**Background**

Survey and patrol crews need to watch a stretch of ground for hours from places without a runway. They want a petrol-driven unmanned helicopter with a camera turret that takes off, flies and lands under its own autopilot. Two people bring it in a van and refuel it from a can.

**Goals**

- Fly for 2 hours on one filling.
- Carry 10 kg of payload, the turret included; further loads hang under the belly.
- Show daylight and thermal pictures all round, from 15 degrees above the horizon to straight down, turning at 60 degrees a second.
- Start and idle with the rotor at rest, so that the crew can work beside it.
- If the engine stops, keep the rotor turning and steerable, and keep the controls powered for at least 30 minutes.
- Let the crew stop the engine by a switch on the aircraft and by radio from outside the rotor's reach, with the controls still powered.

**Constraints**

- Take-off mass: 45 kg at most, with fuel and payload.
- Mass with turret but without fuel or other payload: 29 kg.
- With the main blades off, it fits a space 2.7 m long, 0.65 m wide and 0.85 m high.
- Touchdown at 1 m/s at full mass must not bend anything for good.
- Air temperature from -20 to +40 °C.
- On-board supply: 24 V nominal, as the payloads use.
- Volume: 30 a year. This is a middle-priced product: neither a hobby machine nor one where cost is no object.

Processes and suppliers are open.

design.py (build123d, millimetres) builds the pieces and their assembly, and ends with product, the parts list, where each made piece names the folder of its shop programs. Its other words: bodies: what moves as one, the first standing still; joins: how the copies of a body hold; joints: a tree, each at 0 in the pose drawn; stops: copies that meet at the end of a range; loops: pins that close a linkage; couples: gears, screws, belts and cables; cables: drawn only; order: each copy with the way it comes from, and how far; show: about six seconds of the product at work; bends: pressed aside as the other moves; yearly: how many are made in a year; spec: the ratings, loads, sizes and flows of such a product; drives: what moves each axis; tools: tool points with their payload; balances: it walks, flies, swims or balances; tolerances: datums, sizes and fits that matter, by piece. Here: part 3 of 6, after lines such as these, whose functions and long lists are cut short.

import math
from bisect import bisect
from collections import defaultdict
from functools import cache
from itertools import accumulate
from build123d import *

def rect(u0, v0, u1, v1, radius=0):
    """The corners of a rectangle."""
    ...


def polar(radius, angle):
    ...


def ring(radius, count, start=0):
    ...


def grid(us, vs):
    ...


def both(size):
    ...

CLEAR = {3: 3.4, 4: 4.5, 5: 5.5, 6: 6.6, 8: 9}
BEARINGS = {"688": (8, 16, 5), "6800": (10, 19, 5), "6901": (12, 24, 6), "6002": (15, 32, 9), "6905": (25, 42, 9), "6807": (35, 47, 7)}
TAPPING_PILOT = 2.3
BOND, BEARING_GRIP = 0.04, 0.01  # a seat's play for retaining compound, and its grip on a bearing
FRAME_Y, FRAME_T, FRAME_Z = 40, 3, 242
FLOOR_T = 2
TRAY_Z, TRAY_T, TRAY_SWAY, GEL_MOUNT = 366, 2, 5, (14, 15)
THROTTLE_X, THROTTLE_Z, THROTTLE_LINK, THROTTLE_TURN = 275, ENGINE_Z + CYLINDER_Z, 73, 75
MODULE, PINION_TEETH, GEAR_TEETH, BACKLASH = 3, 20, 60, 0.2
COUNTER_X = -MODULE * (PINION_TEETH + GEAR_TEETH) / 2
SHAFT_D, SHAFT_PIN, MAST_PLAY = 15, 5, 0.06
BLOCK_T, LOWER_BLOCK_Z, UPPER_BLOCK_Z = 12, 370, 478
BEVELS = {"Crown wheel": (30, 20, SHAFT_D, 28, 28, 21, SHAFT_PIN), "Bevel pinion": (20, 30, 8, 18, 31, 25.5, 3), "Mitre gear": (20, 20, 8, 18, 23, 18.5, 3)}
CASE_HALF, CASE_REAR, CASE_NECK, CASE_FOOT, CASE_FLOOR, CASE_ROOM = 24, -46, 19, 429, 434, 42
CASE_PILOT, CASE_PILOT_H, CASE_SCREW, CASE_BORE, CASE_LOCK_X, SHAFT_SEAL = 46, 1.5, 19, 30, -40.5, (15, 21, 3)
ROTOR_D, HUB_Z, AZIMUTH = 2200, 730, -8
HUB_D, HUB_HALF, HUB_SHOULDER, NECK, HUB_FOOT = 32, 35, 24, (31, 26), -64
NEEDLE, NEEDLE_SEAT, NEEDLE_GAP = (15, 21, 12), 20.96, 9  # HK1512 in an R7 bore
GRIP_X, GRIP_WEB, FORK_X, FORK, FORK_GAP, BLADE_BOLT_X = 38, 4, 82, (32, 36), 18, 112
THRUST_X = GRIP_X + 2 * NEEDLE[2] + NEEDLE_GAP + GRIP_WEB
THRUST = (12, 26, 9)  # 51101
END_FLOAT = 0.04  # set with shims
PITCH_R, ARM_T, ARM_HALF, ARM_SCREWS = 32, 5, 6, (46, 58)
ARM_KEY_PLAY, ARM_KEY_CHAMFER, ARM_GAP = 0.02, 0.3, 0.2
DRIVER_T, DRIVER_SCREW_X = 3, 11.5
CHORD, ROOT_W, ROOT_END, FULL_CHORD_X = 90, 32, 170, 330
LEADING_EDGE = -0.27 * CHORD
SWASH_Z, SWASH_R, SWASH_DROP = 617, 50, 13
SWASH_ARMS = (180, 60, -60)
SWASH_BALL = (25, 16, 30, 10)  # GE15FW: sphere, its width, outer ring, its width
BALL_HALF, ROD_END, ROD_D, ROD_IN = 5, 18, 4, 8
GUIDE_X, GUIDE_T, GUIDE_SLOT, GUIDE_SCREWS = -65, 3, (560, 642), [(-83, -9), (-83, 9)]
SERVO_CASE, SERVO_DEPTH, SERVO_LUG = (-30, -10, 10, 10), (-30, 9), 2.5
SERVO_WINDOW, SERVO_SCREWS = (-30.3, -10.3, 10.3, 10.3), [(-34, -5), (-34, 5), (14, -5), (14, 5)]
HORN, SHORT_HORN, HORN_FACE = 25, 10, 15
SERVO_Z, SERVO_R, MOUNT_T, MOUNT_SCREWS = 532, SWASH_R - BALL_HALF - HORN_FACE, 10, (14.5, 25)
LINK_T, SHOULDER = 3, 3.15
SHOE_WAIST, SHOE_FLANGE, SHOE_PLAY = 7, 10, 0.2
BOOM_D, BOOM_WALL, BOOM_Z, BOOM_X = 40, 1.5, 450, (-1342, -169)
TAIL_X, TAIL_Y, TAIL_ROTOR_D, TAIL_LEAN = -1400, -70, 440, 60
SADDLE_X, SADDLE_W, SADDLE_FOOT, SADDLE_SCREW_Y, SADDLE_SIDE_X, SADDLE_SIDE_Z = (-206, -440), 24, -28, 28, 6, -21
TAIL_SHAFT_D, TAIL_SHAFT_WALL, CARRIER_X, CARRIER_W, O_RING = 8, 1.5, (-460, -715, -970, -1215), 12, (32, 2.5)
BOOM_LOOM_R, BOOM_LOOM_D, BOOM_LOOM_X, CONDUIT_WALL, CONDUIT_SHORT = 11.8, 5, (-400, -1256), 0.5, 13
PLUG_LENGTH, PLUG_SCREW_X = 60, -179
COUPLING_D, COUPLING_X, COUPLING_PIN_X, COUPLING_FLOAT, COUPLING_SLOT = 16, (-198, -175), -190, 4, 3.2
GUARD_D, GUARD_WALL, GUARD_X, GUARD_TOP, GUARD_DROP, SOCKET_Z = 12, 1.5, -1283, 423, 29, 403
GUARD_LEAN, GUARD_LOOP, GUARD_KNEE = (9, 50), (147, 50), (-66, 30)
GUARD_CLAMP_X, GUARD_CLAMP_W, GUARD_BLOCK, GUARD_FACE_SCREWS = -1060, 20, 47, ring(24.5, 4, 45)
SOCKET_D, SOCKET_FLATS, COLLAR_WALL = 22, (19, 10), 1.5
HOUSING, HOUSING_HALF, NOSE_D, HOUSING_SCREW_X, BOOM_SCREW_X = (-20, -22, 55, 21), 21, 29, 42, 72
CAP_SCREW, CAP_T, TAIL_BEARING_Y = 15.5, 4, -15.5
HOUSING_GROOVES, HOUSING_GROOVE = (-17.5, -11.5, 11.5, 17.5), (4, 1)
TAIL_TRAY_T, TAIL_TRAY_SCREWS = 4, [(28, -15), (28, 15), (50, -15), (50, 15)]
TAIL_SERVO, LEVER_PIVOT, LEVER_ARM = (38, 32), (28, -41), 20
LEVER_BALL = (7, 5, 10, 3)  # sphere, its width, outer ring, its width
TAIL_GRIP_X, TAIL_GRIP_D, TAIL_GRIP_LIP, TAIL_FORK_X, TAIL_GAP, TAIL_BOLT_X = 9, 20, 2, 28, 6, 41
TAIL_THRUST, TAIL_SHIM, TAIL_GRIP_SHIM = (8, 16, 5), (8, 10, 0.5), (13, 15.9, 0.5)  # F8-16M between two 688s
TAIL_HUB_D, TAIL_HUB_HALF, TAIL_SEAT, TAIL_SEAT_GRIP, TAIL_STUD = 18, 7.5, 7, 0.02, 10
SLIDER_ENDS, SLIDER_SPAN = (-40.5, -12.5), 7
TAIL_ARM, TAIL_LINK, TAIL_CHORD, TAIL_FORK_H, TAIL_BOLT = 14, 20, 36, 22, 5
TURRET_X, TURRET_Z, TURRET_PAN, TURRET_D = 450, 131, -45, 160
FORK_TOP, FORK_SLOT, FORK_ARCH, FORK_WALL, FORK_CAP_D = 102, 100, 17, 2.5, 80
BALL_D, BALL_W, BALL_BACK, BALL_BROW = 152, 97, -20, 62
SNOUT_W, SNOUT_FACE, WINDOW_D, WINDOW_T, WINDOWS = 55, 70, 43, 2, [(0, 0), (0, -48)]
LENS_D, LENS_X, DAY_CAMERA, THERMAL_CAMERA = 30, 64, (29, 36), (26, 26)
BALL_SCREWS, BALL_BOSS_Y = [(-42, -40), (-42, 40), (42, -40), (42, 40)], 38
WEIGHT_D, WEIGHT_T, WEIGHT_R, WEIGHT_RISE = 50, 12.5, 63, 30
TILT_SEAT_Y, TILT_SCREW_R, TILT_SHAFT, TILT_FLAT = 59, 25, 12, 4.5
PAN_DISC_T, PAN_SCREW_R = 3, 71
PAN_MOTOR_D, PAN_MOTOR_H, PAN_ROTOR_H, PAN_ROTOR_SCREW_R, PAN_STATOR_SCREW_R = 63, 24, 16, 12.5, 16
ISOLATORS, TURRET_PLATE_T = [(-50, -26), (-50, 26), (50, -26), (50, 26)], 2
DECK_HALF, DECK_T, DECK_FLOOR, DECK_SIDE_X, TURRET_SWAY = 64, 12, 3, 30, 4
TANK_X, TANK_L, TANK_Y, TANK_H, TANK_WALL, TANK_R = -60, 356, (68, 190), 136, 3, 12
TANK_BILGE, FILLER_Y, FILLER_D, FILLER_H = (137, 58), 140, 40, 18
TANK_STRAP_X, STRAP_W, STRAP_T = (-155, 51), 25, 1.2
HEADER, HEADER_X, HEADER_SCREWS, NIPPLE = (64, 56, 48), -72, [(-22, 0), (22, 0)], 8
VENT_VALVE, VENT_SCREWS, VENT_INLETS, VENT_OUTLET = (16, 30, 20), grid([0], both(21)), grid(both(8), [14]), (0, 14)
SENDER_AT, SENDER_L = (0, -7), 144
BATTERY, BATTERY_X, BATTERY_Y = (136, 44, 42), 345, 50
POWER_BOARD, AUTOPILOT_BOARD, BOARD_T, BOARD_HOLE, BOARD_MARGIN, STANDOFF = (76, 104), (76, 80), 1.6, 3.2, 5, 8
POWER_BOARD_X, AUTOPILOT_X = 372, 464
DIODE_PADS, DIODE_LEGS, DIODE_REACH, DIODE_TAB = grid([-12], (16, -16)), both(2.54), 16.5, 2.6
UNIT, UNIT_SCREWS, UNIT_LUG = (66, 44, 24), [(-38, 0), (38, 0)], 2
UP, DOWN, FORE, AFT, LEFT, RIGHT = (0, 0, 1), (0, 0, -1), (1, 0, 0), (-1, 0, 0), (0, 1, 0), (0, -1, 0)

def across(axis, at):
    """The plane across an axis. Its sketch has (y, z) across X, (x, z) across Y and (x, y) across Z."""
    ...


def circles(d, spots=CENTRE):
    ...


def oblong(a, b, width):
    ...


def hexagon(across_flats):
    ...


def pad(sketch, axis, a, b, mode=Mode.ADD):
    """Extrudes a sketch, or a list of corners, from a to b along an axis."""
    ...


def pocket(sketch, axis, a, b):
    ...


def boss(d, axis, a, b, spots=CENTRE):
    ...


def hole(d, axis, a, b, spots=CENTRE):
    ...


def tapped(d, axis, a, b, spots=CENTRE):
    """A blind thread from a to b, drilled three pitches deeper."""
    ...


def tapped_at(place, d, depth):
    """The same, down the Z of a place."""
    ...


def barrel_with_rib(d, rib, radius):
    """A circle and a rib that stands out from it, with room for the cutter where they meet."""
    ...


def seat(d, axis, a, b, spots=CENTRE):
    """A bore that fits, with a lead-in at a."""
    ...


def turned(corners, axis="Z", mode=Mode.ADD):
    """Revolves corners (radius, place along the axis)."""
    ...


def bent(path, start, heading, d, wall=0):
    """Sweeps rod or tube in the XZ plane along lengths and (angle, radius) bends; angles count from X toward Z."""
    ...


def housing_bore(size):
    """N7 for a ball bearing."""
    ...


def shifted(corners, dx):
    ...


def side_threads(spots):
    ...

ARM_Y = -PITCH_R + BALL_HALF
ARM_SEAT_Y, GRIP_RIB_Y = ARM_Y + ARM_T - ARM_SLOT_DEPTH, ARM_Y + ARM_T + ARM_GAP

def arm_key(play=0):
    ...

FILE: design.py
def make_grip():
    """The pitch arm seats on its key and turns it by the key's flanks; the screws only hold the arm on."""
    y, z = FORK[0] / 2, FORK[1] / 2
    end = BLADE_BOLT_X + y
    with BuildPart() as grip:
        pad(barrel_with_rib(HUB_D - 0.5, rect(GRIP_RIB_Y, -ARM_HALF, 0, ARM_HALF), 5.5), "X", GRIP_X, FORK_X)
        pad(arm_key(ARM_KEY_PLAY), "Y", GRIP_RIB_Y, ARM_SEAT_Y)
        chamfer(grip.faces().sort_by(Axis.Y)[0].edges(), ARM_KEY_CHAMFER)
        pad([(FORK_X, -y), (end, -y, y - 1), (end, y, y - 1), (FORK_X, y)], "Z", -z, z)
        pocket(rect(FORK_X + 6, -FORK_GAP / 2, end + 10, FORK_GAP / 2, 5), "Y", -y, y)
        seat(NEEDLE_SEAT, "X", GRIP_X, THRUST_X - GRIP_WEB)
        hole(THRUST[0] + 1, "X", GRIP_X, THRUST_X)
        hole(THRUST[1] + 0.5, "X", THRUST_X, end)
        hole(8.1, "Z", -z, z, [(BLADE_BOLT_X, 0)])
        tapped(4, "Y", ARM_SEAT_Y, ARM_SEAT_Y + 7.7, grid(ARM_SCREWS, [0]))
    return grip.part


def make_pitch_arm():
    end = ARM_SCREWS[1] + 8
    with BuildPart() as arm:
        pad([(-4.5, -4, 3.9), (GRIP_X, -ARM_HALF, 30), (end, -ARM_HALF, 3), (end, ARM_HALF, 3), (GRIP_X, ARM_HALF, 30), (-4.5, 4, 3.9)], "Y", ARM_Y, ARM_Y + ARM_T)
        pocket(arm_key(), "Y", ARM_Y + ARM_T, ARM_SEAT_Y)
        hole(CLEAR[4], "Y", ARM_Y, ARM_Y + ARM_T, grid(ARM_SCREWS, [0]))
        hole(3, "Y", ARM_Y, ARM_Y + ARM_T)
    return arm.part


def make_driver_plate():
    """Its forks take the pitch rods round, and with them the swashplate."""
    tip = PITCH_R + 7
    with BuildPart() as plate:
        pad([(-7, -tip, 1), (7, -tip, 1), (8, -18, 8), (NECK[0] / 2, -10, 6), (NECK[0] / 2, 10, 6), (8, 18, 8), (7, tip, 1), (-7, tip, 1), (-8, 18, 8), (-NECK[0] / 2, 10, 6), (-NECK[0] / 2, -10, 6),
             (-8, -18, 8)], "Z", -DRIVER_T, 0)
        hole(SHAFT_D + 0.3, "Z", -DRIVER_T, 0)
        hole(CLEAR[3], "Z", -DRIVER_T, 0, grid(both(DRIVER_SCREW_X), [0]))
        for side in (1, -1):
            pocket(oblong((0, side * (PITCH_R - 4)), (0, side * 2 * tip), SHOE_WAIST + SHOE_PLAY), "Z", -DRIVER_T, 0)
    return plate.part


def make_slide_shoe():
    """Runs in a slot of 3 mm plate, and lets a rod slide and rock in its waisted bore."""
    groove, end, waist, flange = DRIVER_T / 2 + 0.1, DRIVER_T / 2 + 1.3, SHOE_WAIST / 2, SHOE_FLANGE / 2
    half = [(ROD_D / 2 + 0.85, end), (flange, end, -0.3), (flange, groove), (waist, groove)]
    with BuildPart() as shoe:
        turned([(ROD_D / 2 + 0.07, 0), *half, *((r, -z, *edge) for r, z, *edge in half[::-1])])
    return shoe.part


CHORD_SHARES = [(1 - math.cos(math.pi * k / 10)) / 2 for k in range(11)]


def naca_0012(chord):
    """Half the thickness at each share of the chord, with a blunt trailing edge."""
    return [0.45 * s + 0.6 * chord * (0.2969 * s ** 0.5 - 0.126 * s - 0.3516 * s ** 2 + 0.2843 * s ** 3 - 0.1036 * s ** 4) for s in CHORD_SHARES]


def blade_section(x, nose, tail, halves):
    top = [(x, nose + (tail - nose) * s, z) for s, z in zip(CHORD_SHARES, halves)]
    skin_line = Edge.make_spline(top[::-1] + [(x, y, -z) for _, y, z in top[1:]])
    return Face(Wire([skin_line, Edge.make_line(skin_line @ 1, skin_line @ 0)]))


def make_main_blade():
    y, z, tip = ROOT_W / 2, FORK_GAP / 2, ROTOR_D / 2 - 1
    neck = blade_section(ROOT_END, 0.5 - y, y - 0.5, [s + 1.8 * z * math.sqrt(s * (1 - s)) for s in CHORD_SHARES])
    with BuildPart() as blade:
        pad([(BLADE_BOLT_X - y, -y, y - 1), (ROOT_END, -y), (ROOT_END, y), (BLADE_BOLT_X - y, y, y - 1)], "Z", -z, z)
        loft([neck, *(blade_section(x, LEADING_EDGE, LEADING_EDGE + CHORD, naca_0012(CHORD)) for x in (FULL_CHORD_X, tip))], ruled=True)
        pocket([(tip - 70, LEADING_EDGE - 1), (tip - 45, LEADING_EDGE - 1, 40), (tip + 1, LEADING_EDGE + 34), (tip + 1, LEADING_EDGE - 9), (tip - 70, LEADING_EDGE - 9)], "Z", -z, z)
        hole(8.1, "Z", -z, z, [(BLADE_BOLT_X, 0)])
    return blade.part


# ---------------------------------------------------------------- swashplate and servos
def make_bearing_ball(bore, sizes):
    with BuildPart() as ball:
        Sphere(sizes[0] / 2)
        Cylinder(sizes[0], sizes[1], mode=Mode.INTERSECT)
        hole(bore, "Z", *both(sizes[1]))
    return ball.part


def make_ball_race(sizes):
    with BuildPart() as outer:
        Cylinder(sizes[2] / 2, sizes[3])
        Sphere(sizes[0] / 2 + 0.04, mode=Mode.SUBTRACT)
    return outer.part


SWASH_BEARING_Z = -SWASH_DROP - BEARINGS["6807"][2] / 2


def make_turning_swash_ring():
    top, flat, bore = SWASH_BALL[3] / 2, PITCH_R - BALL_HALF, (SWASH_BALL[2] + BOND) / 2
    shoulder = SWASH_BEARING_Z + BEARINGS["6807"][2]
    with BuildPart() as swash:
        turned([(15, SWASH_BEARING_Z), (17.5 - BOND / 2, SWASH_BEARING_Z, -0.5), (17.5 - BOND / 2, shoulder), (19.2, shoulder), (19.2, -top), (flat + 1, -top, -0.5), (flat + 1, top, -0.5),
                (bore, top, -0.5), (bore, -top), (13.5, -top)])
        for side in (1, -1):
            pocket(rect(-15, side * flat, 15, side * (flat + 2)), "Z", -top, top)
            tapped(3, "Y", side * flat, side * (flat - 7))
    return swash.part


def make_fixed_swash_ring():
    """The origin lies between its three balls."""
    top, tip = BEARINGS["6807"][2] / 2, SWASH_R - BALL_HALF
    with BuildPart() as swash:
        with BuildSketch(across("Z", -top - 1.5)) as plan:
            Circle(28)
            with PolarLocations(tip / 2, 3, SWASH_ARMS[0]):
                Rectangle(tip, 9)
            fillet([v for v in plan.vertices() if Vector(v).length < 30 and abs(v.Y) > 1], 6)
        extrude(amount=2 * top + 1.5)
        seat(47 + BOND, "Z", top, -top)
        hole(43, "Z", top, -top - 1.5)
        for angle in SWASH_ARMS:
            tapped_at(Rot(0, 0, angle) * Pos(tip, 0, 0) * Rot(0, 90, 0), 3, 7)
    return swash.part


GUIDE_PIN_END = 2 * BALL_HALF + 22


def make_guide_pin():
    """Holds the rear ball, and runs in the guide's slot."""
    with BuildPart() as pin:
        turned([(0, -6), (1.5, -6, -0.4), (1.5, 2 * BALL_HALF), (3, 2 * BALL_HALF), (3, 2 * BALL_HALF + 3, -0.5), (2, 2 * BALL_HALF + 3), (2, GUIDE_PIN_END, -0.4), (0, GUIDE_PIN_END)])
        pocket(rect(-3, -0.4, 3, 0.4), "Z", GUIDE_PIN_END - 1.2, GUIDE_PIN_END)
    return pin.part


def make_swash_guide():
    t, foot = GUIDE_T, UPPER_BLOCK_Z + BLOCK_T
    top = GUIDE_SLOT[1] + 8 - foot
    with BuildPart() as guide:
        pad([(0, 0, 2 * t), (0, 3 * t), (-t, 3 * t), (-t, t, t), (-28, t), (-28, 0)], "Y", -22, 22)
        pad([(-22, 3 * t), (22, 3 * t), (22, 55, 30), (8, 135, 30), (8, top, 7.5), (-8, top, 7.5), (-8, 135, 30), (-22, 55, 30)], "X", -t, 0)
        pocket(oblong((0, GUIDE_SLOT[0] - foot), (0, GUIDE_SLOT[1] - foot), SHOE_WAIST + SHOE_PLAY), "X", -t, 0)
        hole(SHOE_FLANGE + 0.6, "X", -t, 0, [(0, GUIDE_SLOT[0] - foot)])
        hole(CLEAR[4], "Z", 0, t, shifted(GUIDE_SCREWS, -GUIDE_X))
    return guide.part


def servo_mount_screws():
    return [tuple(Vector(SERVO_R - MOUNT_T / 2, y).rotate(Axis.Z, angle))[:2] for angle in SWASH_ARMS for y in MOUNT_SCREWS]


MOUNT_FOOT = UPPER_BLOCK_Z + BLOCK_T - SERVO_Z


def make_servo_mount():
    """In the servo's own frame."""
    with BuildPart() as mount:
        pad([(MOUNT_FOOT, -15), (19, -15, 3), (19, 15, 3), (MOUNT_FOOT, 15)], "Z", -MOUNT_T, 0)
        pocket(rect(*SERVO_WINDOW, 2.2), "Z", -MOUNT_T, 0)
        hole(3, "Z", -MOUNT_T, 0, SERVO_SCREWS)
        beside, under = ((HORN - y, -MOUNT_T / 2) for y in MOUNT_SCREWS)
        tapped(3, "X", MOUNT_FOOT, MOUNT_FOOT + 9, [beside])
        hole(3, "X", MOUNT_FOOT, SERVO_WINDOW[0], [under])
    return mount.part


def make_servo():
    with BuildPart() as servo:
        pad(rect(*SERVO_CASE, 2), "Z", *SERVO_DEPTH)
        pad(rect(-37.5, -9, 17.5, 9, 1.5), "Z", 0, SERVO_LUG)
        boss(13, "Z", SERVO_DEPTH[1], SERVO_DEPTH[1] + 1)
        hole(CLEAR[3], "Z", 0, SERVO_LUG, SERVO_SCREWS)
        hole(6.06, "Z", 0, SERVO_DEPTH[1] + 1)
    return servo.part


def make_servo_horn():
    with BuildPart() as horn:
        boss(6, "Z", 0.05, HORN_FACE - 4)
        boss(12, "Z", HORN_FACE - 4, HORN_FACE)
        pad(oblong((0, 0), (0, HORN), 7), "Z", HORN_FACE - 4, HORN_FACE)
        hole(3, "Z", HORN_FACE - 4, HORN_FACE, grid([0], (SHORT_HORN, HORN)))
    return horn.part


def make_rod_end():
    """The ball's axis is Z; the shank points along X."""
    with BuildPart() as end:
        Cylinder(6, 5)
        turned([(0, 4), (2.4, 4), (2.4, 8), (3.3, 10), (3.3, ROD_END), (0, ROD_END)], "X")
        Sphere(4.54, mode=Mode.SUBTRACT)
        hole(ROD_D, "X", ROD_END, ROD_END - ROD_IN - 1)
    return end.part


def make_rod_end_ball():
    with BuildPart() as ball:
        Sphere(4.5)
        Cylinder(2.4, 2 * BALL_HALF)
        hole(3.1, "Z", *both(BALL_HALF))
    return ball.part


def control_rod(span):
    """Threaded at both ends, for balls this far apart."""
    with BuildPart() as rod:
        turned([(0, ROD_END - ROD_IN), (ROD_D / 2, ROD_END - ROD_IN, -0.5), (ROD_D / 2, span - ROD_END + ROD_IN, -0.5), (0, span - ROD_END + ROD_IN)])
    return rod.part


PITCH_ROD, SERVO_ROD = HUB_Z - SWASH_Z, SWASH_Z - SWASH_DROP - SERVO_Z


def make_pitch_rod():
    return control_rod(PITCH_ROD)


def make_servo_rod():
    return control_rod(SERVO_ROD)


# ---------------------------------------------------------------- boom and tail
BOOM_BORE = BOOM_D - 2 * BOOM_WALL
BOOM_FIT = BOOM_BORE / 2 - 0.2  # the radius of what goes into the drawn tube
SPIGOT_END = GUARD_X - TAIL_X + 13


def make_boom():
    with BuildPart() as boom:
        turned(rect(BOOM_BORE / 2, BOOM_X[0], BOOM_D / 2, BOOM_X[1]), "X")
        hole(CLEAR[4], "Z", 0, BOOM_D, [(TAIL_X + BOOM_SCREW_X, 0), (PLUG_SCREW_X, 0)])
        hole(CLEAR[6], "Z", 0, -BOOM_D, [(GUARD_X, 0)])
        hole(BOOM_LOOM_D + 4, "Y", 0, BOOM_D, grid(BOOM_LOOM_X, [0]))
    return boom.part


def make_boom_saddle():
    with BuildPart() as saddle:
        pad([(-FRAME_Y, SADDLE_FOOT), (FRAME_Y, SADDLE_FOOT), (FRAME_Y, -0.5), (-FRAME_Y, -0.5)], "X", *both(SADDLE_W / 2))
        hole(BOOM_D, "X", *both(SADDLE_W / 2))
        tapped(5, "Z", -0.5, -12, grid([0], both(SADDLE_SCREW_Y)))
        side_threads(grid(both(SADDLE_SIDE_X), [SADDLE_SIDE_Z]))
    return saddle.part


SADDLE_EAR, SADDLE_TOP = 10, 26


def make_boom_cap():
    with BuildPart() as cap:
        pad([(-35, 0.5), (35, 0.5), (35, SADDLE_EAR), (22, SADDLE_EAR), (22, SADDLE_TOP, 8), (-22, SADDLE_TOP, 8), (-22, SADDLE_EAR), (-35, SADDLE_EAR)], "X", *both(SADDLE_W / 2))
        hole(BOOM_D, "X", *both(SADDLE_W / 2))
        hole(CLEAR[5], "Z", 0, SADDLE_EAR, grid([0], both(SADDLE_SCREW_Y)))
    return cap.part


PLUG_FACE = COUNTER_X - BEVELS["Bevel pinion"][4]
PLUG_NOSE, PLUG_FLANGE = PLUG_FACE - COUNTER_X - CASE_REAR, PLUG_FACE - BOOM_X[1]


def make_boom_plug():
    """Carries the pinion's two bearings; its flange stops on the bevel case. Z runs aft, X up."""
    bore, nose = housing_bore("688") / 2, CASE_BORE / 2 - 0.01
    with BuildPart() as plug:
        turned([(bore, 0, -0.5), (nose, 0, -0.8), (nose, PLUG_NOSE), (BOOM_D / 2, PLUG_NOSE), (BOOM_D / 2, PLUG_FLANGE), (BOOM_FIT, PLUG_FLANGE), (BOOM_FIT, PLUG_LENGTH, -1), (12.5, PLUG_LENGTH),
                (12.5, PLUG_FLANGE + 5), (bore, PLUG_FLANGE + 5, -0.5), (bore, PLUG_FLANGE), (6.5, PLUG_FLANGE), (6.5, 5), (bore, 5)])
        hole(4, "X", 0, BOOM_D, grid([0], (PLUG_FACE - COUNTER_X - CASE_LOCK_X, PLUG_FACE - PLUG_SCREW_X)))
    return plug.part


PINION_PIN_X = COUNTER_X - BEVELS["Bevel pinion"][5]


def make_pinion_shaft():
    """The tail shaft's cross pin slides in its slotted cup, so that the boom may grow with heat."""
    r, (rear, front), end = TAIL_SHAFT_D / 2, COUPLING_X, COUNTER_X - 16
    floor = TAIL_SHAFT_X[1] + COUPLING_FLOAT
    with BuildPart() as shaft:
        turned([(0, floor), (r + 0.025, floor), (r + 0.025, rear, -0.5), (COUPLING_D / 2, rear, -0.5), (COUPLING_D / 2, front, -0.5), (5.2, front), (5.2, front + 1), (r, front + 1), (r, end, -0.5), (0, end)], "X")
        pocket(oblong((2 * rear - COUPLING_PIN_X, 0), (COUPLING_PIN_X + COUPLING_FLOAT, 0), COUPLING_SLOT), "Y", *both(COUPLING_D))
        hole(3, "Y", *both(COUPLING_D), [(PINION_PIN_X, 0)])
    return shaft.part


CONDUIT_X = (BOOM_LOOM_X[1] + CONDUIT_SHORT, BOOM_LOOM_X[0] - CONDUIT_SHORT)


def make_conduit():
    """Keeps the tail servo's lead off the shaft, and the carriers in line."""
    with BuildPart() as conduit:
        turned(rect(BOOM_LOOM_D / 2 - CONDUIT_WALL, CONDUIT_X[0], BOOM_LOOM_D / 2, CONDUIT_X[1]), "X")
    return conduit.part


def make_shaft_carrier():
    groove, r, bore = (O_RING[0] + 0.8) / 2, BOOM_FIT, (BEARINGS["688"][1] - 0.08) / 2
    with BuildPart() as carrier:
        turned([(bore, 0, -0.5), (r, 0, -0.5), (r, 4.3), (groove, 4.3), (groove, 7.7), (r, 7.7), (r, CARRIER_W, -0.5), (6.5, CARRIER_W), (6.5, 5), (bore, 5)])
        hole(BOOM_LOOM_D - 0.1, "Z", 0, CARRIER_W, [(BOOM_LOOM_R, 0)])
    return carrier.part


def make_o_ring():
    with BuildPart() as seal:
        Torus(sum(O_RING) / 2, O_RING[1] / 2)
    return seal.part


TAIL_SHAFT_X = (TAIL_X + 11, COUPLING_PIN_X + 7)
COUNTER_TURN = (180 - AZIMUTH * GEAR_TEETH) / PINION_TEETH
PINION_TURN = (COUNTER_TURN * BEVELS["Crown wheel"][0] - 180) % 360 / BEVELS["Bevel pinion"][0]
MITRE_TURN = TAIL_LEAN % 18 + 9  # each of these turns brings a tooth into its mate's gap


def tail_shaft_pins():
    return [Pos(TAIL_X + BEVELS["Mitre gear"][5], 0, 0) * Rot(MITRE_TURN - 90, 0, 0), Pos(COUPLING_PIN_X, 0, 0) * Rot(PINION_TURN - 90, 0, 0)]


def make_tail_shaft():
    with BuildPart() as shaft:
        turned(rect(TAIL_SHAFT_D / 2 - TAIL_SHAFT_WALL, TAIL_SHAFT_X[0], TAIL_SHAFT_D / 2, TAIL_SHAFT_X[1]), "X")
        for place in tail_shaft_pins():
            add(place * Cylinder(1.5, 2 * TAIL_SHAFT_D, mode=Mode.PRIVATE), mode=Mode.SUBTRACT)
    return shaft.part


MITRE_BACK = BEVELS["Mitre gear"][4]


def make_tail_spigot():
    """Joins the gearbox to the boom, and carries the tail shaft's rear bearing. It is bonded in line with the tube; its screws go in once the epoxy has set."""
    face, flange, r, bore = HOUSING[2], BOOM_X[0] - TAIL_X, BOOM_FIT, housing_bore("688") / 2
    with BuildPart() as spigot:
        turned([(bore, MITRE_BACK, -0.5), (NOSE_D / 2 - 0.02, MITRE_BACK, -0.8), (NOSE_D / 2 - 0.02, face), (BOOM_D / 2, face), (BOOM_D / 2, flange), (r, flange), (r, SPIGOT_END, -1), (12, SPIGOT_END),
                (12, flange + 2), (6, flange + 2), (6, MITRE_BACK + 5), (bore, MITRE_BACK + 5)], "X")
        hole(4, "Z", 0, BOOM_D, grid((HOUSING_SCREW_X, BOOM_SCREW_X), [0]))
        hole(4, "Y", 0, -BOOM_D, [(HOUSING_SCREW_X, 0)])
        hole(6, "Z", 0, -BOOM_D, [(GUARD_X - TAIL_X, 0)])
    return spigot.part


def make_tail_housing():
    """Holds the mitre gears in grease, between sealed bearings."""
    x0, y0, x1, y1 = HOUSING
    with BuildPart() as housing:
        pad([(x0, -HOUSING_HALF, 4), (x1, -HOUSING_HALF), (x1, HOUSING_HALF), (x0, HOUSING_HALF, 4)], "Y", y0, y1)
        seat(30, "Y", y1, TAIL_BEARING_Y)
        seat(housing_bore("688"), "Y", TAIL_BEARING_Y, TAIL_BEARING_Y - 5)
        hole(12, "Y", y0, 0)
        seat(NOSE_D, "X", x1, 0)
        tapped(3, "Y", y1, y1 - 7, grid(both(CAP_SCREW), both(CAP_SCREW)))
        tapped(3, "Z", -HOUSING_HALF, 7 - HOUSING_HALF, TAIL_TRAY_SCREWS)
        hole(CLEAR[4], "Z", 0, HOUSING_HALF, [(HOUSING_SCREW_X, 0)])
        hole(CLEAR[4], "Y", 0, y0, [(HOUSING_SCREW_X, 0)])
        for z in HOUSING_GROOVES:
            pocket(rect(x0, z - HOUSING_GROOVE[0] / 2, x1, z + HOUSING_GROOVE[0] / 2), "Y", y0, y0 + HOUSING_GROOVE[1])
    return housing.part

def make_housing_cap():
    face = HOUSING[3]
    with BuildPart() as cap:
        pad(rect(HOUSING[0], -HOUSING_HALF, -HOUSING[0], HOUSING_HALF, 4), "Y", face, face + CAP_T)
        boss(29.96, "Y", face - 3, face)
        boss(22, "Y", face, MITRE_BACK + 8)
        hole(22, "Y", face - 3, MITRE_BACK - 0.5)
        seat(housing_bore("688"), "Y", MITRE_BACK - 0.5, MITRE_BACK + 5)
        hole(12, "Y", face, MITRE_BACK + 6.5)
        hole(CLEAR[3], "Y", face, face + CAP_T, grid(both(CAP_SCREW), both(CAP_SCREW)))
    return cap.part


TAIL_SEAT_END = TAIL_Y - TAIL_HUB_HALF + 0.5


def make_tail_output_shaft():
    """Z is the aircraft's Y. The hub is pressed on, drawn against the shoulder by a lock nut, and pinned."""
    r, press, shoulder, end = TAIL_SHAFT_D / 2, (TAIL_SEAT + TAIL_SEAT_GRIP) / 2, TAIL_Y + TAIL_HUB_HALF, TAIL_SEAT_END - TAIL_STUD
    with BuildPart() as shaft:
        turned([(0, end), (2.5, end, -0.5), (2.5, TAIL_SEAT_END), (press, TAIL_SEAT_END, -0.5), (press, shoulder), (r - 0.02, shoulder), (r - 0.02, HOUSING[1] - 1), (r, HOUSING[1]), (r, TAIL_BEARING_Y),
                (5.2, TAIL_BEARING_Y), (5.2, 8), (r, 8), (r, MITRE_BACK + 5.5, -0.5), (0, MITRE_BACK + 5.5)])
        hole(3, "Y", -5, 5, grid([0], (TAIL_Y, BEVELS["Mitre gear"][5])))
    return shaft.part


TAIL_INNER_BEARING_X = TAIL_GRIP_X + TAIL_GRIP_LIP
TAIL_THRUST_X = TAIL_INNER_BEARING_X + BEARINGS["688"][2] + TAIL_GRIP_SHIM[2]
TAIL_OUTER_BEARING_X = TAIL_THRUST_X + TAIL_THRUST[2] + TAIL_SHIM[2]
TAIL_STUB, TAIL_STUB_THREAD = TAIL_OUTER_BEARING_X + BEARINGS["688"][2] + END_FLOAT, 12.5


def make_tail_hub():
    r, stub = TAIL_HUB_D / 2, TAIL_THRUST[0] / 2
    half = [(r, TAIL_HUB_HALF, -1), (5, TAIL_HUB_HALF), (5, TAIL_INNER_BEARING_X), (stub, TAIL_INNER_BEARING_X), (stub, TAIL_STUB, -0.3), (0, TAIL_STUB)]
    with BuildPart() as hub:
        turned([(r, -x, *edge) for r, x, *edge in half[::-1]] + half, "X")
        for side in (1, -1):
            tapped(5, "X", side * TAIL_STUB, side * (TAIL_STUB - TAIL_STUB_THREAD))
            pocket(rect(-r, -r, r, r), "Z", side * TAIL_HUB_HALF, side * r)
        hole(TAIL_SEAT, "Z", -r, r)
        hole(3, "Y", -r, r)
    return hub.part


def make_tail_grip():
    """All three bearings go in from the fork; the pull runs from its lip through a 688's outer ring and a shim to the thrust bearing."""
    r, x = TAIL_GRIP_D / 2, TAIL_GRIP_X
    end = TAIL_BOLT_X + r
    with BuildPart() as grip:
        pad(barrel_with_rib(TAIL_GRIP_D - 0.4, rect(0, -3.5, TAIL_ARM + 3.5, 3.5), 3), "X", x, TAIL_FORK_X)
        pocket([(x + 6, TAIL_ARM + 3.5), (x + 15, r, 5), (TAIL_FORK_X, r), (TAIL_FORK_X, TAIL_ARM + 3.5)], "Z", -r, r)
        pad([(TAIL_FORK_X, -r), (end, -r, r - 0.5), (end, r, r - 0.5), (TAIL_FORK_X, r)], "Z", *both(TAIL_FORK_H / 2))
        pocket(rect(TAIL_FORK_X + 2, -TAIL_GAP / 2, end + 5, TAIL_GAP / 2, 2.7), "Y", -r, r)
        hole(TAIL_GRIP_SHIM[0], "X", x, TAIL_INNER_BEARING_X)
        hole(housing_bore("688"), "X", TAIL_INNER_BEARING_X, TAIL_FORK_X)
        hole(TAIL_THRUST[1] + 0.3, "X", TAIL_FORK_X, end)
        hole(TAIL_BOLT + 0.1, "Z", *both(TAIL_FORK_H / 2), [(TAIL_BOLT_X, 0)])
        tapped(3, "X", x, x + 5, [(TAIL_ARM, 0)])
    return grip.part


def make_tail_blade():
    tip, nose, root = TAIL_ROTOR_D / 2 - 1.5, 0.3 * TAIL_CHORD, TAIL_GRIP_D / 2 - 0.5
    with BuildPart() as blade:
        extrude(blade_section(0, nose, nose - TAIL_CHORD, naca_0012(TAIL_CHORD)), tip, FORE)
        pad([(0, -TAIL_GAP / 2), (58, -TAIL_GAP / 2), (80, -1), (80, 1), (58, TAIL_GAP / 2), (0, TAIL_GAP / 2)], "Y", -root - 1, root + 1)
        pad([(TAIL_BOLT_X - root, -root, 7), (58, -root, 10), (88, nose - TAIL_CHORD - 1, 20), (tip + 1, nose - TAIL_CHORD - 1), (tip + 1, -10), (tip - 14, nose + 1, 12), (76, nose + 1, 20), (58, root, 10),
             (TAIL_BOLT_X - root, root, 7)], "Z", *both(TAIL_GAP), Mode.INTERSECT)
        hole(TAIL_BOLT + 0.1, "Z", *both(TAIL_GAP), [(TAIL_BOLT_X, 0)])
    return blade.part


SLIDER_Z = TAIL_Y - LEVER_PIVOT[1]


def make_pitch_slider():
    """A long bush, for the lever pushes it from one side."""
    (inner, outer), flange, seats = SLIDER_ENDS, SLIDER_Z - SLIDER_SPAN - 2.5, SLIDER_Z + 2.5
    with BuildPart() as slider:
        turned([(TAIL_SHAFT_D / 2, inner, -0.3), (6.3, inner, -0.3), (6.3, flange), (5, flange), (5, seats), (5 - BOND / 2, seats + 0.5), (5 - BOND / 2, outer, -0.3), (TAIL_SHAFT_D / 2, outer)])
    return slider.part


def make_pitch_yoke():
    x = TAIL_GRIP_X
    half = [(x, 8.5, 1.6), (x, TAIL_ARM + 3.5), (x + 6, TAIL_ARM + 3.5, 1), (x + 6, 1, 6), (5, -8.5, 6)]
    with BuildPart() as yoke:
        pad(half + [(-u, -v, *radius) for u, v, *radius in half], "Z", -3 - TAIL_LINK, 3 - TAIL_LINK)
        boss(12.6, "Z", SLIDER_Z + 2.5, -TAIL_LINK)
        hole(10, "Z", SLIDER_Z, 0)
        for side in (1, -1):
            hole(3, "X", side * x, side * (x + 6), [(side * TAIL_ARM, -TAIL_LINK)])
    return yoke.part


TAIL_TRAY_Z = -HOUSING_HALF - TAIL_TRAY_T
LEVER_Z = TAIL_TRAY_Z - HORN_FACE


def make_slider_ring():
    """Two bearings stand on either side of its shoulder; its arm reaches down to the ball in the lever."""
    foot, face = LEVER_Z + (LINK_T + LEVER_BALL[1]) / 2, SLIDER_SPAN + 2.5
    with BuildPart() as slider:
        with BuildSketch(across("Y", 4)) as plan:
            Circle(12.5)
            with Locations((0, foot / 2)):
                Rectangle(8, -foot)
            fillet([v for v in plan.vertices() if -20 < v.Y < -5], 4)
        extrude(amount=8)
        boss(24, "Y", 4, face)
        seat(19 + BOND, "Y", -4, 2.5)
        seat(19 + BOND, "Y", face, SLIDER_SPAN - 2.5)
        hole(15.5, "Y", face, -4)
        tapped(3, "Z", foot, foot + 8)
    return slider.part


def make_tail_tray():
    (x, y), (px, py) = TAIL_SERVO, LEVER_PIVOT
    with BuildPart() as tray:
        pad([(20, py - 7, 4), (px + 8, py - 7, 4), (56, -20, 8), (56, y - 15, 4), (77, y - 15, 3), (77, y + 15, 3), (20, y + 15, 3)], "Z", TAIL_TRAY_Z, -HOUSING_HALF)
        boss(10, "Z", TAIL_TRAY_Z, LEVER_Z + SHOULDER, [LEVER_PIVOT])
        pocket(rect(x - SERVO_WINDOW[2], y + SERVO_WINDOW[1], x - SERVO_WINDOW[0], y + SERVO_WINDOW[3], 2.2), "Z", TAIL_TRAY_Z, -HOUSING_HALF)
        hole(3, "Z", TAIL_TRAY_Z, -HOUSING_HALF, [(x - u, y + v) for u, v in SERVO_SCREWS])
        hole(CLEAR[3], "Z", TAIL_TRAY_Z, -HOUSING_HALF, TAIL_TRAY_SCREWS)
        tapped(3, "Z", LEVER_Z + SHOULDER, LEVER_Z + SHOULDER + 6, [LEVER_PIVOT])
    return tray.part


def make_tail_lever():
    with BuildPart() as lever:
        pad(oblong((-LEVER_PIVOT[0], 0), (LEVER_ARM, 0), 10), "Z", 0, LINK_T)
        boss(LEVER_BALL[2] + 5, "Z", 0, LINK_T, [(-LEVER_PIVOT[0], 0)])
        hole(4, "Z", 0, LINK_T)
        hole(LEVER_BALL[2] + 0.1, "Z", 0, LINK_T, [(-LEVER_PIVOT[0], 0)])
        hole(3, "Z", 0, LINK_T, [(LEVER_ARM, 0)])
    return lever.part


def flat_link(span):
    with BuildPart() as link:
        pad(oblong((0, 0), (span, 0), 7.5), "Z", 0, LINK_T)
        hole(4, "Z", 0, LINK_T, grid((0, span), [0]))
    return link.part


def make_pitch_link():
    return flat_link(TAIL_LINK)


def make_servo_link():
    return flat_link(THROTTLE_LINK)


def make_shoulder_screw():
    """The origin is on the shoulder."""
    with BuildPart() as screw:
        turned([(0, -4), (1.5, -4, -0.35), (1.5, 0), (1.98, 0), (1.98, SHOULDER), (3.5, SHOULDER), (3.5, SHOULDER + 2.5, -0.3), (0, SHOULDER + 2.5)])
        pocket(hexagon(2), "Z", SHOULDER + 0.8, SHOULDER + 2.5)
    return screw.part


def guard_path():
    """Down from the socket, round the loop, and up as far as brings its end level under the boom."""
    path, heading, z = [33, GUARD_LEAN, 119, GUARD_LOOP, 0, GUARD_KNEE, 30], -90, GUARD_TOP
    for move in path:
        z += move[1] * math.copysign(1, move[0]) * (polar(1, heading)[0] - polar(1, heading + move[0])[0]) if isinstance(move, tuple) else polar(move, heading)[1]
        heading += move[0] if isinstance(move, tuple) else 0
    path[4] = (BOOM_Z - GUARD_DROP - z) / polar(1, -GUARD_KNEE[0])[1]
    return path


def make_tail_guard():
    with BuildPart() as guard:
        bent(guard_path(), (0, GUARD_TOP), -90, GUARD_D, GUARD_WALL)
    return guard.part


SOCKET_TOP, STUD = BOOM_Z - BOOM_D / 2 - COLLAR_WALL, 9.5


def make_guard_socket():
    """Its stud goes through the boom into the spigot; a spanner takes it by two flats"""
    foot, floor, bore = SOCKET_Z - SOCKET_TOP, GUARD_TOP - SOCKET_TOP, GUARD_D / 2 + 0.05
    with BuildPart() as socket:
        turned([(bore, foot, -0.5), (SOCKET_D / 2, foot, -1), (SOCKET_D / 2, 0, -0.5), (3, 0), (3, STUD, -0.6), (0, STUD), (0, floor), (bore, floor)])
        for side in (1, -1):
            pocket(rect(-SOCKET_D, side * SOCKET_FLATS[0] / 2, SOCKET_D, side * SOCKET_D), "Z", foot, foot + SOCKET_FLATS[1])
    return socket.part


def make_guard_collar():
    """A band round the boom, with a flat for the guard's socket, which draws it up against the tube."""
    flat = SOCKET_TOP - BOOM_Z
    with BuildPart() as collar:
        boss(BOOM_D + 2 * COLLAR_WALL - 0.2, "X", *both(SOCKET_D / 2))
        pad([(-SOCKET_D / 2, flat), (SOCKET_D / 2, flat), (SOCKET_D / 2 + 4, flat + 7), (-SOCKET_D / 2 - 4, flat + 7)], "X", *both(SOCKET_D / 2))
        hole(BOOM_D + 0.1, "X", *both(SOCKET_D / 2), [(0, 0.05)])
        hole(CLEAR[6], "Z", 0, flat)
    return collar.part


PINCH_Z = -GUARD_DROP - 11


def make_guard_clamp():
    """One screw draws it shut on the boom and on the guard; four in its face take a bracket for a lamp or an aerial."""
    side, face = GUARD_BLOCK / 2, GUARD_CLAMP_W / 2
    half = [(9, PINCH_Z - 5, 2), (9, -side, 5), (side, -side, -6), (side, side, -6)]
    with BuildPart() as clamp:
        pad(half + [(-y, *rest) for y, *rest in half[::-1]], "X", -face, face)
        hole(BOOM_D, "X", -face, face)
        hole(GUARD_D, "X", -face, face, [(0, -GUARD_DROP)])
        pocket(rect(-0.75, PINCH_Z - 6, 0.75, 0), "X", -face, face)
        hole(CLEAR[4], "Y", -9, 0, [(0, PINCH_Z)])
        hole(4, "Y", 0, 9, [(0, PINCH_Z)])
        tapped(3, "X", face, face - 7, GUARD_FACE_SCREWS)
    return clamp.part


# ---------------------------------------------------------------- turret
def capsule(inset, mode=Mode.ADD):
    """The fork's outside, a round-ended cylinder."""
    r = TURRET_D / 2 - inset
    with BuildSketch(Plane.XZ) as half:
        with BuildLine():
            Polyline((r, 0), (r, FORK_TOP), (0, FORK_TOP), (0, -r))
            CenterArc((0, 0), r, -90, 90)
        make_face()
    return revolve(half.sketch, Axis.Z, mode=mode)


def ball_room(grown):
    """What the fork leaves free: an arch right through, and the ball's own room."""
    half = FORK_SLOT / 2 + grown
    with BuildPart() as room:
        Sphere(BALL_D / 2 + 1.2 + grown, rotation=(90, 0, 0))
        pad(rect(-100, -100, 100, 100), "Y", -half, half, Mode.INTERSECT)
        pad(oblong((0, FORK_ARCH), (0, -100), 2 * half), "X", -100, 100)
    return room.part


def make_turret_fork():
    wall = FORK_SLOT / 2
    with BuildPart() as hollow:
        capsule(FORK_WALL)
        add(ball_room(FORK_WALL), mode=Mode.SUBTRACT)
    with BuildPart() as ledges:
        capsule(1)
        capsule(2 * FORK_WALL, Mode.SUBTRACT)
        pad(circles(FORK_CAP_D + 6), "Y", -100, 100, Mode.INTERSECT)
    with BuildPart() as caps:
        pad(circles(FORK_CAP_D), "Y", -100, 100)
        capsule(FORK_WALL, Mode.SUBTRACT)
    with BuildPart() as fork:
        capsule(0)
        add(ball_room(0), mode=Mode.SUBTRACT)
        add(hollow.part, mode=Mode.SUBTRACT)
        add(ledges.part)
        add(caps.part, mode=Mode.SUBTRACT)
        for side in (1, -1):
            hole(FORK_CAP_D - 8, "Y", side * (wall + 8), side * 100)
        boss(14, "Z", FORK_TOP - 12, FORK_TOP, ring(PAN_SCREW_R + 1, 4, 45))
        hole(TAPPING_PILOT, "Z", FORK_TOP, FORK_TOP - 10, ring(PAN_SCREW_R, 4, 45))
        boss(8, "Y", wall, TILT_SEAT_Y, ring(TILT_SCREW_R, 3, 90))
        hole(TAPPING_PILOT, "Y", TILT_SEAT_Y, wall + 0.9, ring(TILT_SCREW_R, 3, 90))
        hole(TILT_SHAFT + 2, "Y", wall, TILT_SEAT_Y)
        boss(27, "Y", -wall, -wall - 8)
        seat(BEARINGS["6800"][1] + BOND, "Y", -wall - 8, -wall - 3)
        hole(15.5, "Y", -wall, -wall - 8)
    return fork.part


def make_fork_cap():
    with BuildPart() as cap:
        capsule(0)
        capsule(FORK_WALL - 0.1, Mode.SUBTRACT)
        pad(circles(FORK_CAP_D - 0.6), "Y", 0, 100, Mode.INTERSECT)
    return cap.part


def ball_body(inset):
    with BuildPart() as body:
        Sphere(BALL_D / 2 - inset, rotation=(90, 0, 0))
        pad(rect(-100, inset - BALL_W / 2, BALL_BROW - inset, BALL_W / 2 - inset), "Z", -100, 100, Mode.INTERSECT)
        pad(oblong(*WINDOWS, SNOUT_W - 2 * inset), "X", 0, LENS_X if inset else SNOUT_FACE)
    return body.part


def make_turret_ball():
    with BuildPart() as ball:
        add(ball_body(0))
        chamfer(ball.faces().sort_by(Axis.X)[-1].edges(), 1.5)
        add(ball_body(FORK_WALL), mode=Mode.SUBTRACT)
        split(bisect_by=across("X", BALL_BACK))
        boss(LENS_D + 5, "X", LENS_X - 12, LENS_X, WINDOWS)
        seat(LENS_D + 0.3, "X", LENS_X - 12, LENS_X, WINDOWS)
        hole(LENS_D - 3, "X", LENS_X, SNOUT_FACE, WINDOWS)
        hole(WINDOW_D + 0.3, "X", SNOUT_FACE - WINDOW_T - 0.5, SNOUT_FACE, WINDOWS)
        boss(10, "X", BALL_BACK, BALL_BACK + 12, BALL_SCREWS)
        hole(TAPPING_PILOT, "X", BALL_BACK, BALL_BACK + 10, BALL_SCREWS)
        for side in (1, -1):
            boss(22, "Y", side * BALL_BOSS_Y, side * BALL_W / 2)
        seat(BEARINGS["6800"][0] + BOND, "Y", -BALL_W / 2, -BALL_BOSS_Y)
        pocket(flatted(TILT_SHAFT + 0.1, TILT_FLAT + 0.05), "Y", BALL_BOSS_Y, BALL_W / 2)
    return ball.part


WEIGHT_SEAT = Rot(0, WEIGHT_RISE, 0) * Pos(-WEIGHT_R, 0, 0) * Rot(0, 90, 0)


def make_ball_cover():
    with BuildPart() as cover:
        add(ball_body(0))
        add(ball_body(FORK_WALL), mode=Mode.SUBTRACT)
        boss(10, "X", BALL_BACK, -BALL_D / 2, BALL_SCREWS)
        with BuildSketch(Plane(WEIGHT_SEAT)):
            Circle(11)
        extrude(amount=WEIGHT_R - BALL_D / 2 + FORK_WALL - 0.5)
        with BuildSketch(Plane(WEIGHT_SEAT)):
            Circle(TAPPING_PILOT / 2)
        extrude(amount=-9, mode=Mode.SUBTRACT)
        add(ball_body(0), mode=Mode.INTERSECT)
        split(bisect_by=across("X", BALL_BACK), keep=Keep.BOTTOM)
        hole(3.2, "X", BALL_BACK, -BALL_D, BALL_SCREWS)
        hole(6.4, "X", BALL_BACK - 3, -BALL_D, BALL_SCREWS)
    return cover.part


def make_balance_weight():
    """Brings the ball's centre of gravity onto the tilt axis."""
    with BuildPart() as weight:
        turned([(1.6, 0), (WEIGHT_D / 2, 0, -0.5), (WEIGHT_D / 2, WEIGHT_T, -0.5), (3.25, WEIGHT_T), (3.25, 2.5), (1.6, 2.5)])
    return weight.part


def flatted(d, flat):
    with BuildSketch() as sketch:
        Circle(d / 2)
        Rectangle(2 * flat, d + 1, mode=Mode.INTERSECT)
    return sketch.sketch


def make_camera(side, length):
    """Its origin is on the front of the lens."""
    with BuildPart() as camera:
        boss(LENS_D, "X", 0, -24)
        pad(rect(-side / 2, -side / 2, side / 2, side / 2, 2), "X", -24, -24 - length)
    return camera.part


def make_tilt_axle():
    """Hollow, for the cameras' leads; Z runs from the flange toward the ball."""
    length = FORK_SLOT / 2 + 8 - BALL_BOSS_Y
    with BuildPart() as axle:
        turned([(3.5, -2, -0.5), (6.3, -2, -0.3), (6.3, 0), (5, 0), (5, length, -0.5), (3.5, length, -0.5)])
    return axle.part


def make_tilt_stator():
    with BuildPart() as stator:
        boss(40, "Z", -5, 10)
        boss(2 * TILT_SCREW_R + 8, "Z", 0, 2)
        hole(3.2, "Z", 0, 2, ring(TILT_SCREW_R, 3, -90))
        hole(TILT_SHAFT + 0.1, "Z", -5, 8)
    return stator.part


def make_tilt_rotor():
    with BuildPart() as rotor:
        boss(TILT_SHAFT, "Z", 7.95, BALL_W / 2 - TILT_SEAT_Y)
        pad(flatted(TILT_SHAFT, TILT_FLAT), "Z", BALL_W / 2 - TILT_SEAT_Y, BALL_BOSS_Y - TILT_SEAT_Y)
    return rotor.part


def make_pan_disc():
    with BuildPart() as disc:
        boss(TURRET_D, "Z", 0, PAN_DISC_T)
        hole(CLEAR[3], "Z", 0, PAN_DISC_T, ring(PAN_SCREW_R, 4, 45) + ring(PAN_ROTOR_SCREW_R, 4, 45))
        hole(8.2, "Z", 0, PAN_DISC_T)
    return disc.part


def make_pan_rotor():
    with BuildPart() as rotor:
        turned([(6.5, 0), (PAN_MOTOR_D / 2, 0, -1), (PAN_MOTOR_D / 2, PAN_ROTOR_H), (PAN_MOTOR_D / 2 - 4, PAN_ROTOR_H), (PAN_MOTOR_D / 2 - 4, 6), (6.5, 6)])
        hole(3, "Z", 0, 6, ring(PAN_ROTOR_SCREW_R, 4, 45))
    return rotor.part


def make_pan_stator():
    r = PAN_MOTOR_D / 2
    with BuildPart() as stator:
        turned([(6.35, 6.05), (r - 4.05, 6.05), (r - 4.05, PAN_ROTOR_H + 0.5), (r, PAN_ROTOR_H + 0.5), (r, PAN_MOTOR_H, -1), (6.35, PAN_MOTOR_H)])
        hole(3, "Z", PAN_MOTOR_H, PAN_MOTOR_H - 7, ring(PAN_STATOR_SCREW_R, 4, 45))
    return stator.part


def make_slip_ring():
    """Its flange lies on the turret's plate."""
    with BuildPart() as body:
        turned([(0, 2), (12, 2), (12, 0), (6.25, 0), (6.25, -19), (4.05, -19), (4.05, -2), (0, -2)])
    return body.part


def make_slip_ring_rotor():
    with BuildPart() as rotor:
        boss(8, "Z", -2.05, -TURRET_PLATE_T - PAN_MOTOR_H - PAN_DISC_T)
    return rotor.part


def make_turret_plate():
    with BuildPart() as plate:
        pad(rect(-60, -36, 60, 36, 9), "Z", 0, TURRET_PLATE_T)
        hole(13, "Z", 0, TURRET_PLATE_T)
        hole(CLEAR[3], "Z", 0, TURRET_PLATE_T, ring(PAN_STATOR_SCREW_R, 4, 45))
        hole(CLEAR[4], "Z", 0, TURRET_PLATE_T, ISOLATORS)
    return plate.part


PAN_Z = TURRET_Z + FORK_TOP + PAN_DISC_T
ISOLATOR_H, ISOLATOR_THREAD = PAN_Z + PAN_MOTOR_H - FRAME_Z - DECK_FLOOR, 6.5


def make_turret_deck():
    """Ties the side frames together over the turret; the rubber mounts stand in its pockets."""
    x, y = ISOLATORS[-1]
    with BuildPart() as deck:
        pad(rect(-DECK_HALF, -FRAME_Y, DECK_HALF, FRAME_Y, 3), "Z", 0, DECK_T)
        hole(PAN_MOTOR_D + 2 * TURRET_SWAY, "Z", 0, DECK_T)
        for side in (1, -1):
            pocket(oblong((side * x, -y), (side * x, y), 22), "Z", DECK_FLOOR, DECK_T)
        hole(CLEAR[4], "Z", 0, DECK_FLOOR, ISOLATORS)
        side_threads(grid(both(DECK_SIDE_X), [DECK_T / 2]))
    return deck.part


def make_isolator():
    with BuildPart() as isolator:
        turned([(0, 0), (7.5, 0), (7.5, 2), (6.5, ISOLATOR_H / 2, 20), (7.5, ISOLATOR_H - 2), (7.5, ISOLATOR_H), (0, ISOLATOR_H)])
        hole(4, "Z", 0, ISOLATOR_THREAD)
        hole(4, "Z", ISOLATOR_H, ISOLATOR_H - ISOLATOR_THREAD)
    return isolator.part


def make_box(length, width, high):
    """A bought unit in its case, standing on z = 0."""
    with BuildPart() as case:
        pad(rect(-length / 2, -width / 2, length / 2, width / 2, 3), "Z", 0, high)
        chamfer(case.faces().sort_by(Axis.Z)[-1].edges(), 1)
    return case.part


# ---------------------------------------------------------------- fuel and electrics
def tank_section(inset=0.0, foot=0.0):
    """In (y, z), standing on the floor; its bilge follows the fairing."""
    (y0, y1), (bilge_y, bilge_z), r = TANK_Y, TANK_BILGE, TANK_R - inset
    slope = math.atan2(bilge_z, y1 - bilge_y)
    return [(y0 + inset, inset - foot, 0 if foot else r), (bilge_y - inset * math.tan(slope / 2) - foot / math.tan(slope), inset - foot, r), (y1 - inset, bilge_z + inset * math.tan(math.pi / 4 - slope / 2), r),
            (y1 - inset, TANK_H - inset, r), (y0 + inset, TANK_H - inset, r)]


def tank_body(inset):
    with BuildPart() as body:
        pad(tank_section(inset), "X", *both(TANK_L / 2 - inset))
        fillet([edge for face in body.faces().filter_by(Axis.X) for edge in face.edges()], TANK_R - 2 - inset)
        boss(FILLER_D - 2 * inset, "Z", TANK_H - 10, TANK_H + FILLER_H - inset, [(0, FILLER_Y)])
        fillet(body.faces().sort_by(Axis.Z)[-1].edges(), 6 - inset)
        fillet([edge for edge in body.edges().filter_by(GeomType.CIRCLE) if abs(edge.radius - FILLER_D / 2 + inset) < 0.01 and abs(edge.arc_center.Z - TANK_H + inset) < 0.01], 3 + inset)
    return body.part


FILLER_MOUTH = 24


def make_fuel_tank():
    """4.8 litres; its top stays 10 mm under the main gear, for HDPE swells in petrol."""
    with BuildPart() as tank:
        add(tank_body(0))
        add(tank_body(TANK_WALL), mode=Mode.SUBTRACT)
        hole(FILLER_MOUTH, "Z", TANK_H, TANK_H + FILLER_H, [(0, FILLER_Y)])
    return tank.part


def make_tank_stopper():
    """An expanding bung with nipples for the pick-up and the vent, and a level probe."""
    with BuildPart() as stopper:
        turned([(0, -10), (FILLER_MOUTH / 2 + 0.7, -10, -1), (FILLER_MOUTH / 2 + 0.7, 0), (17, 0), (17, 6, 2), (0, 6)])
        boss(5, "Z", 6, 14, ring(7, 2))
        boss(8, "Z", 6, 14, [SENDER_AT])
        boss(5, "Z", -10, -SENDER_L, [SENDER_AT])
        hole(3, "Z", -10, 14, ring(7, 2))
    return stopper.part


HEADER_INLETS, HEADER_OUTLET = grid((-16, 0, 16), [38]), (10, 24)


def make_header_tank():
    """Both tanks feed it, and are filled through it; the engine draws from its middle, under any air."""
    half = HEADER[0] / 2
    with BuildPart() as header:
        add(make_box(*HEADER))
        boss(5, "X", -half, -half - NIPPLE, HEADER_INLETS)
        boss(5, "X", half, half + NIPPLE, [HEADER_OUTLET])
        hole(4, "Z", 0, 7, HEADER_SCREWS)
    return header.part


def make_fill_valve():
    """The origin is under the floor, where the fuel pump's hose plugs in."""
    with BuildPart() as valve:
        turned([(0, 10), (4, 10, -0.5), (4, -FLOOR_T), (7, -FLOOR_T), (7, -12, -1), (2.5, -12), (2.5, -12 - NIPPLE), (0, -12 - NIPPLE)])
        hole(4, "Z", 10, 2)
    return valve.part


def make_vent_valve():
    """Both vents meet in it, above all fuel: a full tank spills into the other, and its valve lets air into the overflow, which so can't siphon."""
    half = VENT_VALVE[0] / 2
    with BuildPart() as valve:
        add(make_box(*VENT_VALVE))
        pad(oblong(*VENT_SCREWS, 8), "Z", 0, UNIT_LUG)
        hole(CLEAR[3], "Z", 0, UNIT_LUG, VENT_SCREWS)
        boss(5, "X", half, half + NIPPLE, VENT_INLETS)
        boss(5, "X", -half, -half - NIPPLE, [VENT_OUTLET])
    return valve.part


def strap(inside, outside):
    with BuildPart() as band:
        pad(outside, "X", *both(STRAP_W / 2))
        pocket(inside, "X", *both(STRAP_W))
    return band.part


def make_tank_strap():
    return strap(tank_section(0, FLOOR_T), tank_section(-STRAP_T, FLOOR_T))


def make_battery_strap():
    (_, width, high), t = BATTERY, STRAP_T
    return strap(rect(-width / 2, -FLOOR_T, width / 2, high), rect(-width / 2 - t, -FLOOR_T - t, width / 2 + t, high + t, t))


def board_screws(size):
    return grid(*(both(length / 2 - BOARD_MARGIN) for length in size))


def standoff_spots():
    return shifted(board_screws(POWER_BOARD), POWER_BOARD_X) + shifted(board_screws(AUTOPILOT_BOARD), AUTOPILOT_X)


def diode_screws():
    return [(POWER_BOARD_X + x, y + math.copysign(DIODE_REACH, y)) for x, y in DIODE_PADS]


def make_battery_diode():
    """The origin is under its screw; its legs are bent up through the board."""
    bend, top = -DIODE_REACH, STANDOFF - TRAY_T + BOARD_T + 1
    with BuildPart() as diode:
        pad([(3.3, 0), (3.3, DIODE_TAB), (-3.4, DIODE_TAB), (-3.4, 4.7), (-12.6, 4.7), (-12.6, 0)], "X", *both(5.1))
        hole(3.2, "Z", 0, DIODE_TAB)
        for x in DIODE_LEGS:
            pad([(-12.6, 2.4), (bend - 0.25, 2.4, 1), (bend - 0.25, top), (bend + 0.25, top), (bend + 0.25, 2.9, 0.5), (-12.6, 2.9)], "X", x - 0.35, x + 0.35)
    return diode.part


def make_gel_mount():
    """Four carry the tray at about 33 Hz, between the rotor's first and second beat, and pass 6% of the engine's 140 Hz."""
    r, high = GEL_MOUNT[0] / 2, GEL_MOUNT[1]
    with BuildPart() as mount:
        turned([(0, -8), (2.5, -8, -0.6), (2.5, 0), (r, 0), (r, 2), (r - 1, high / 2, 20), (r, high - 2), (r, high), (0, high)])
        hole(5, "Z", high, high - 7)
    return mount.part
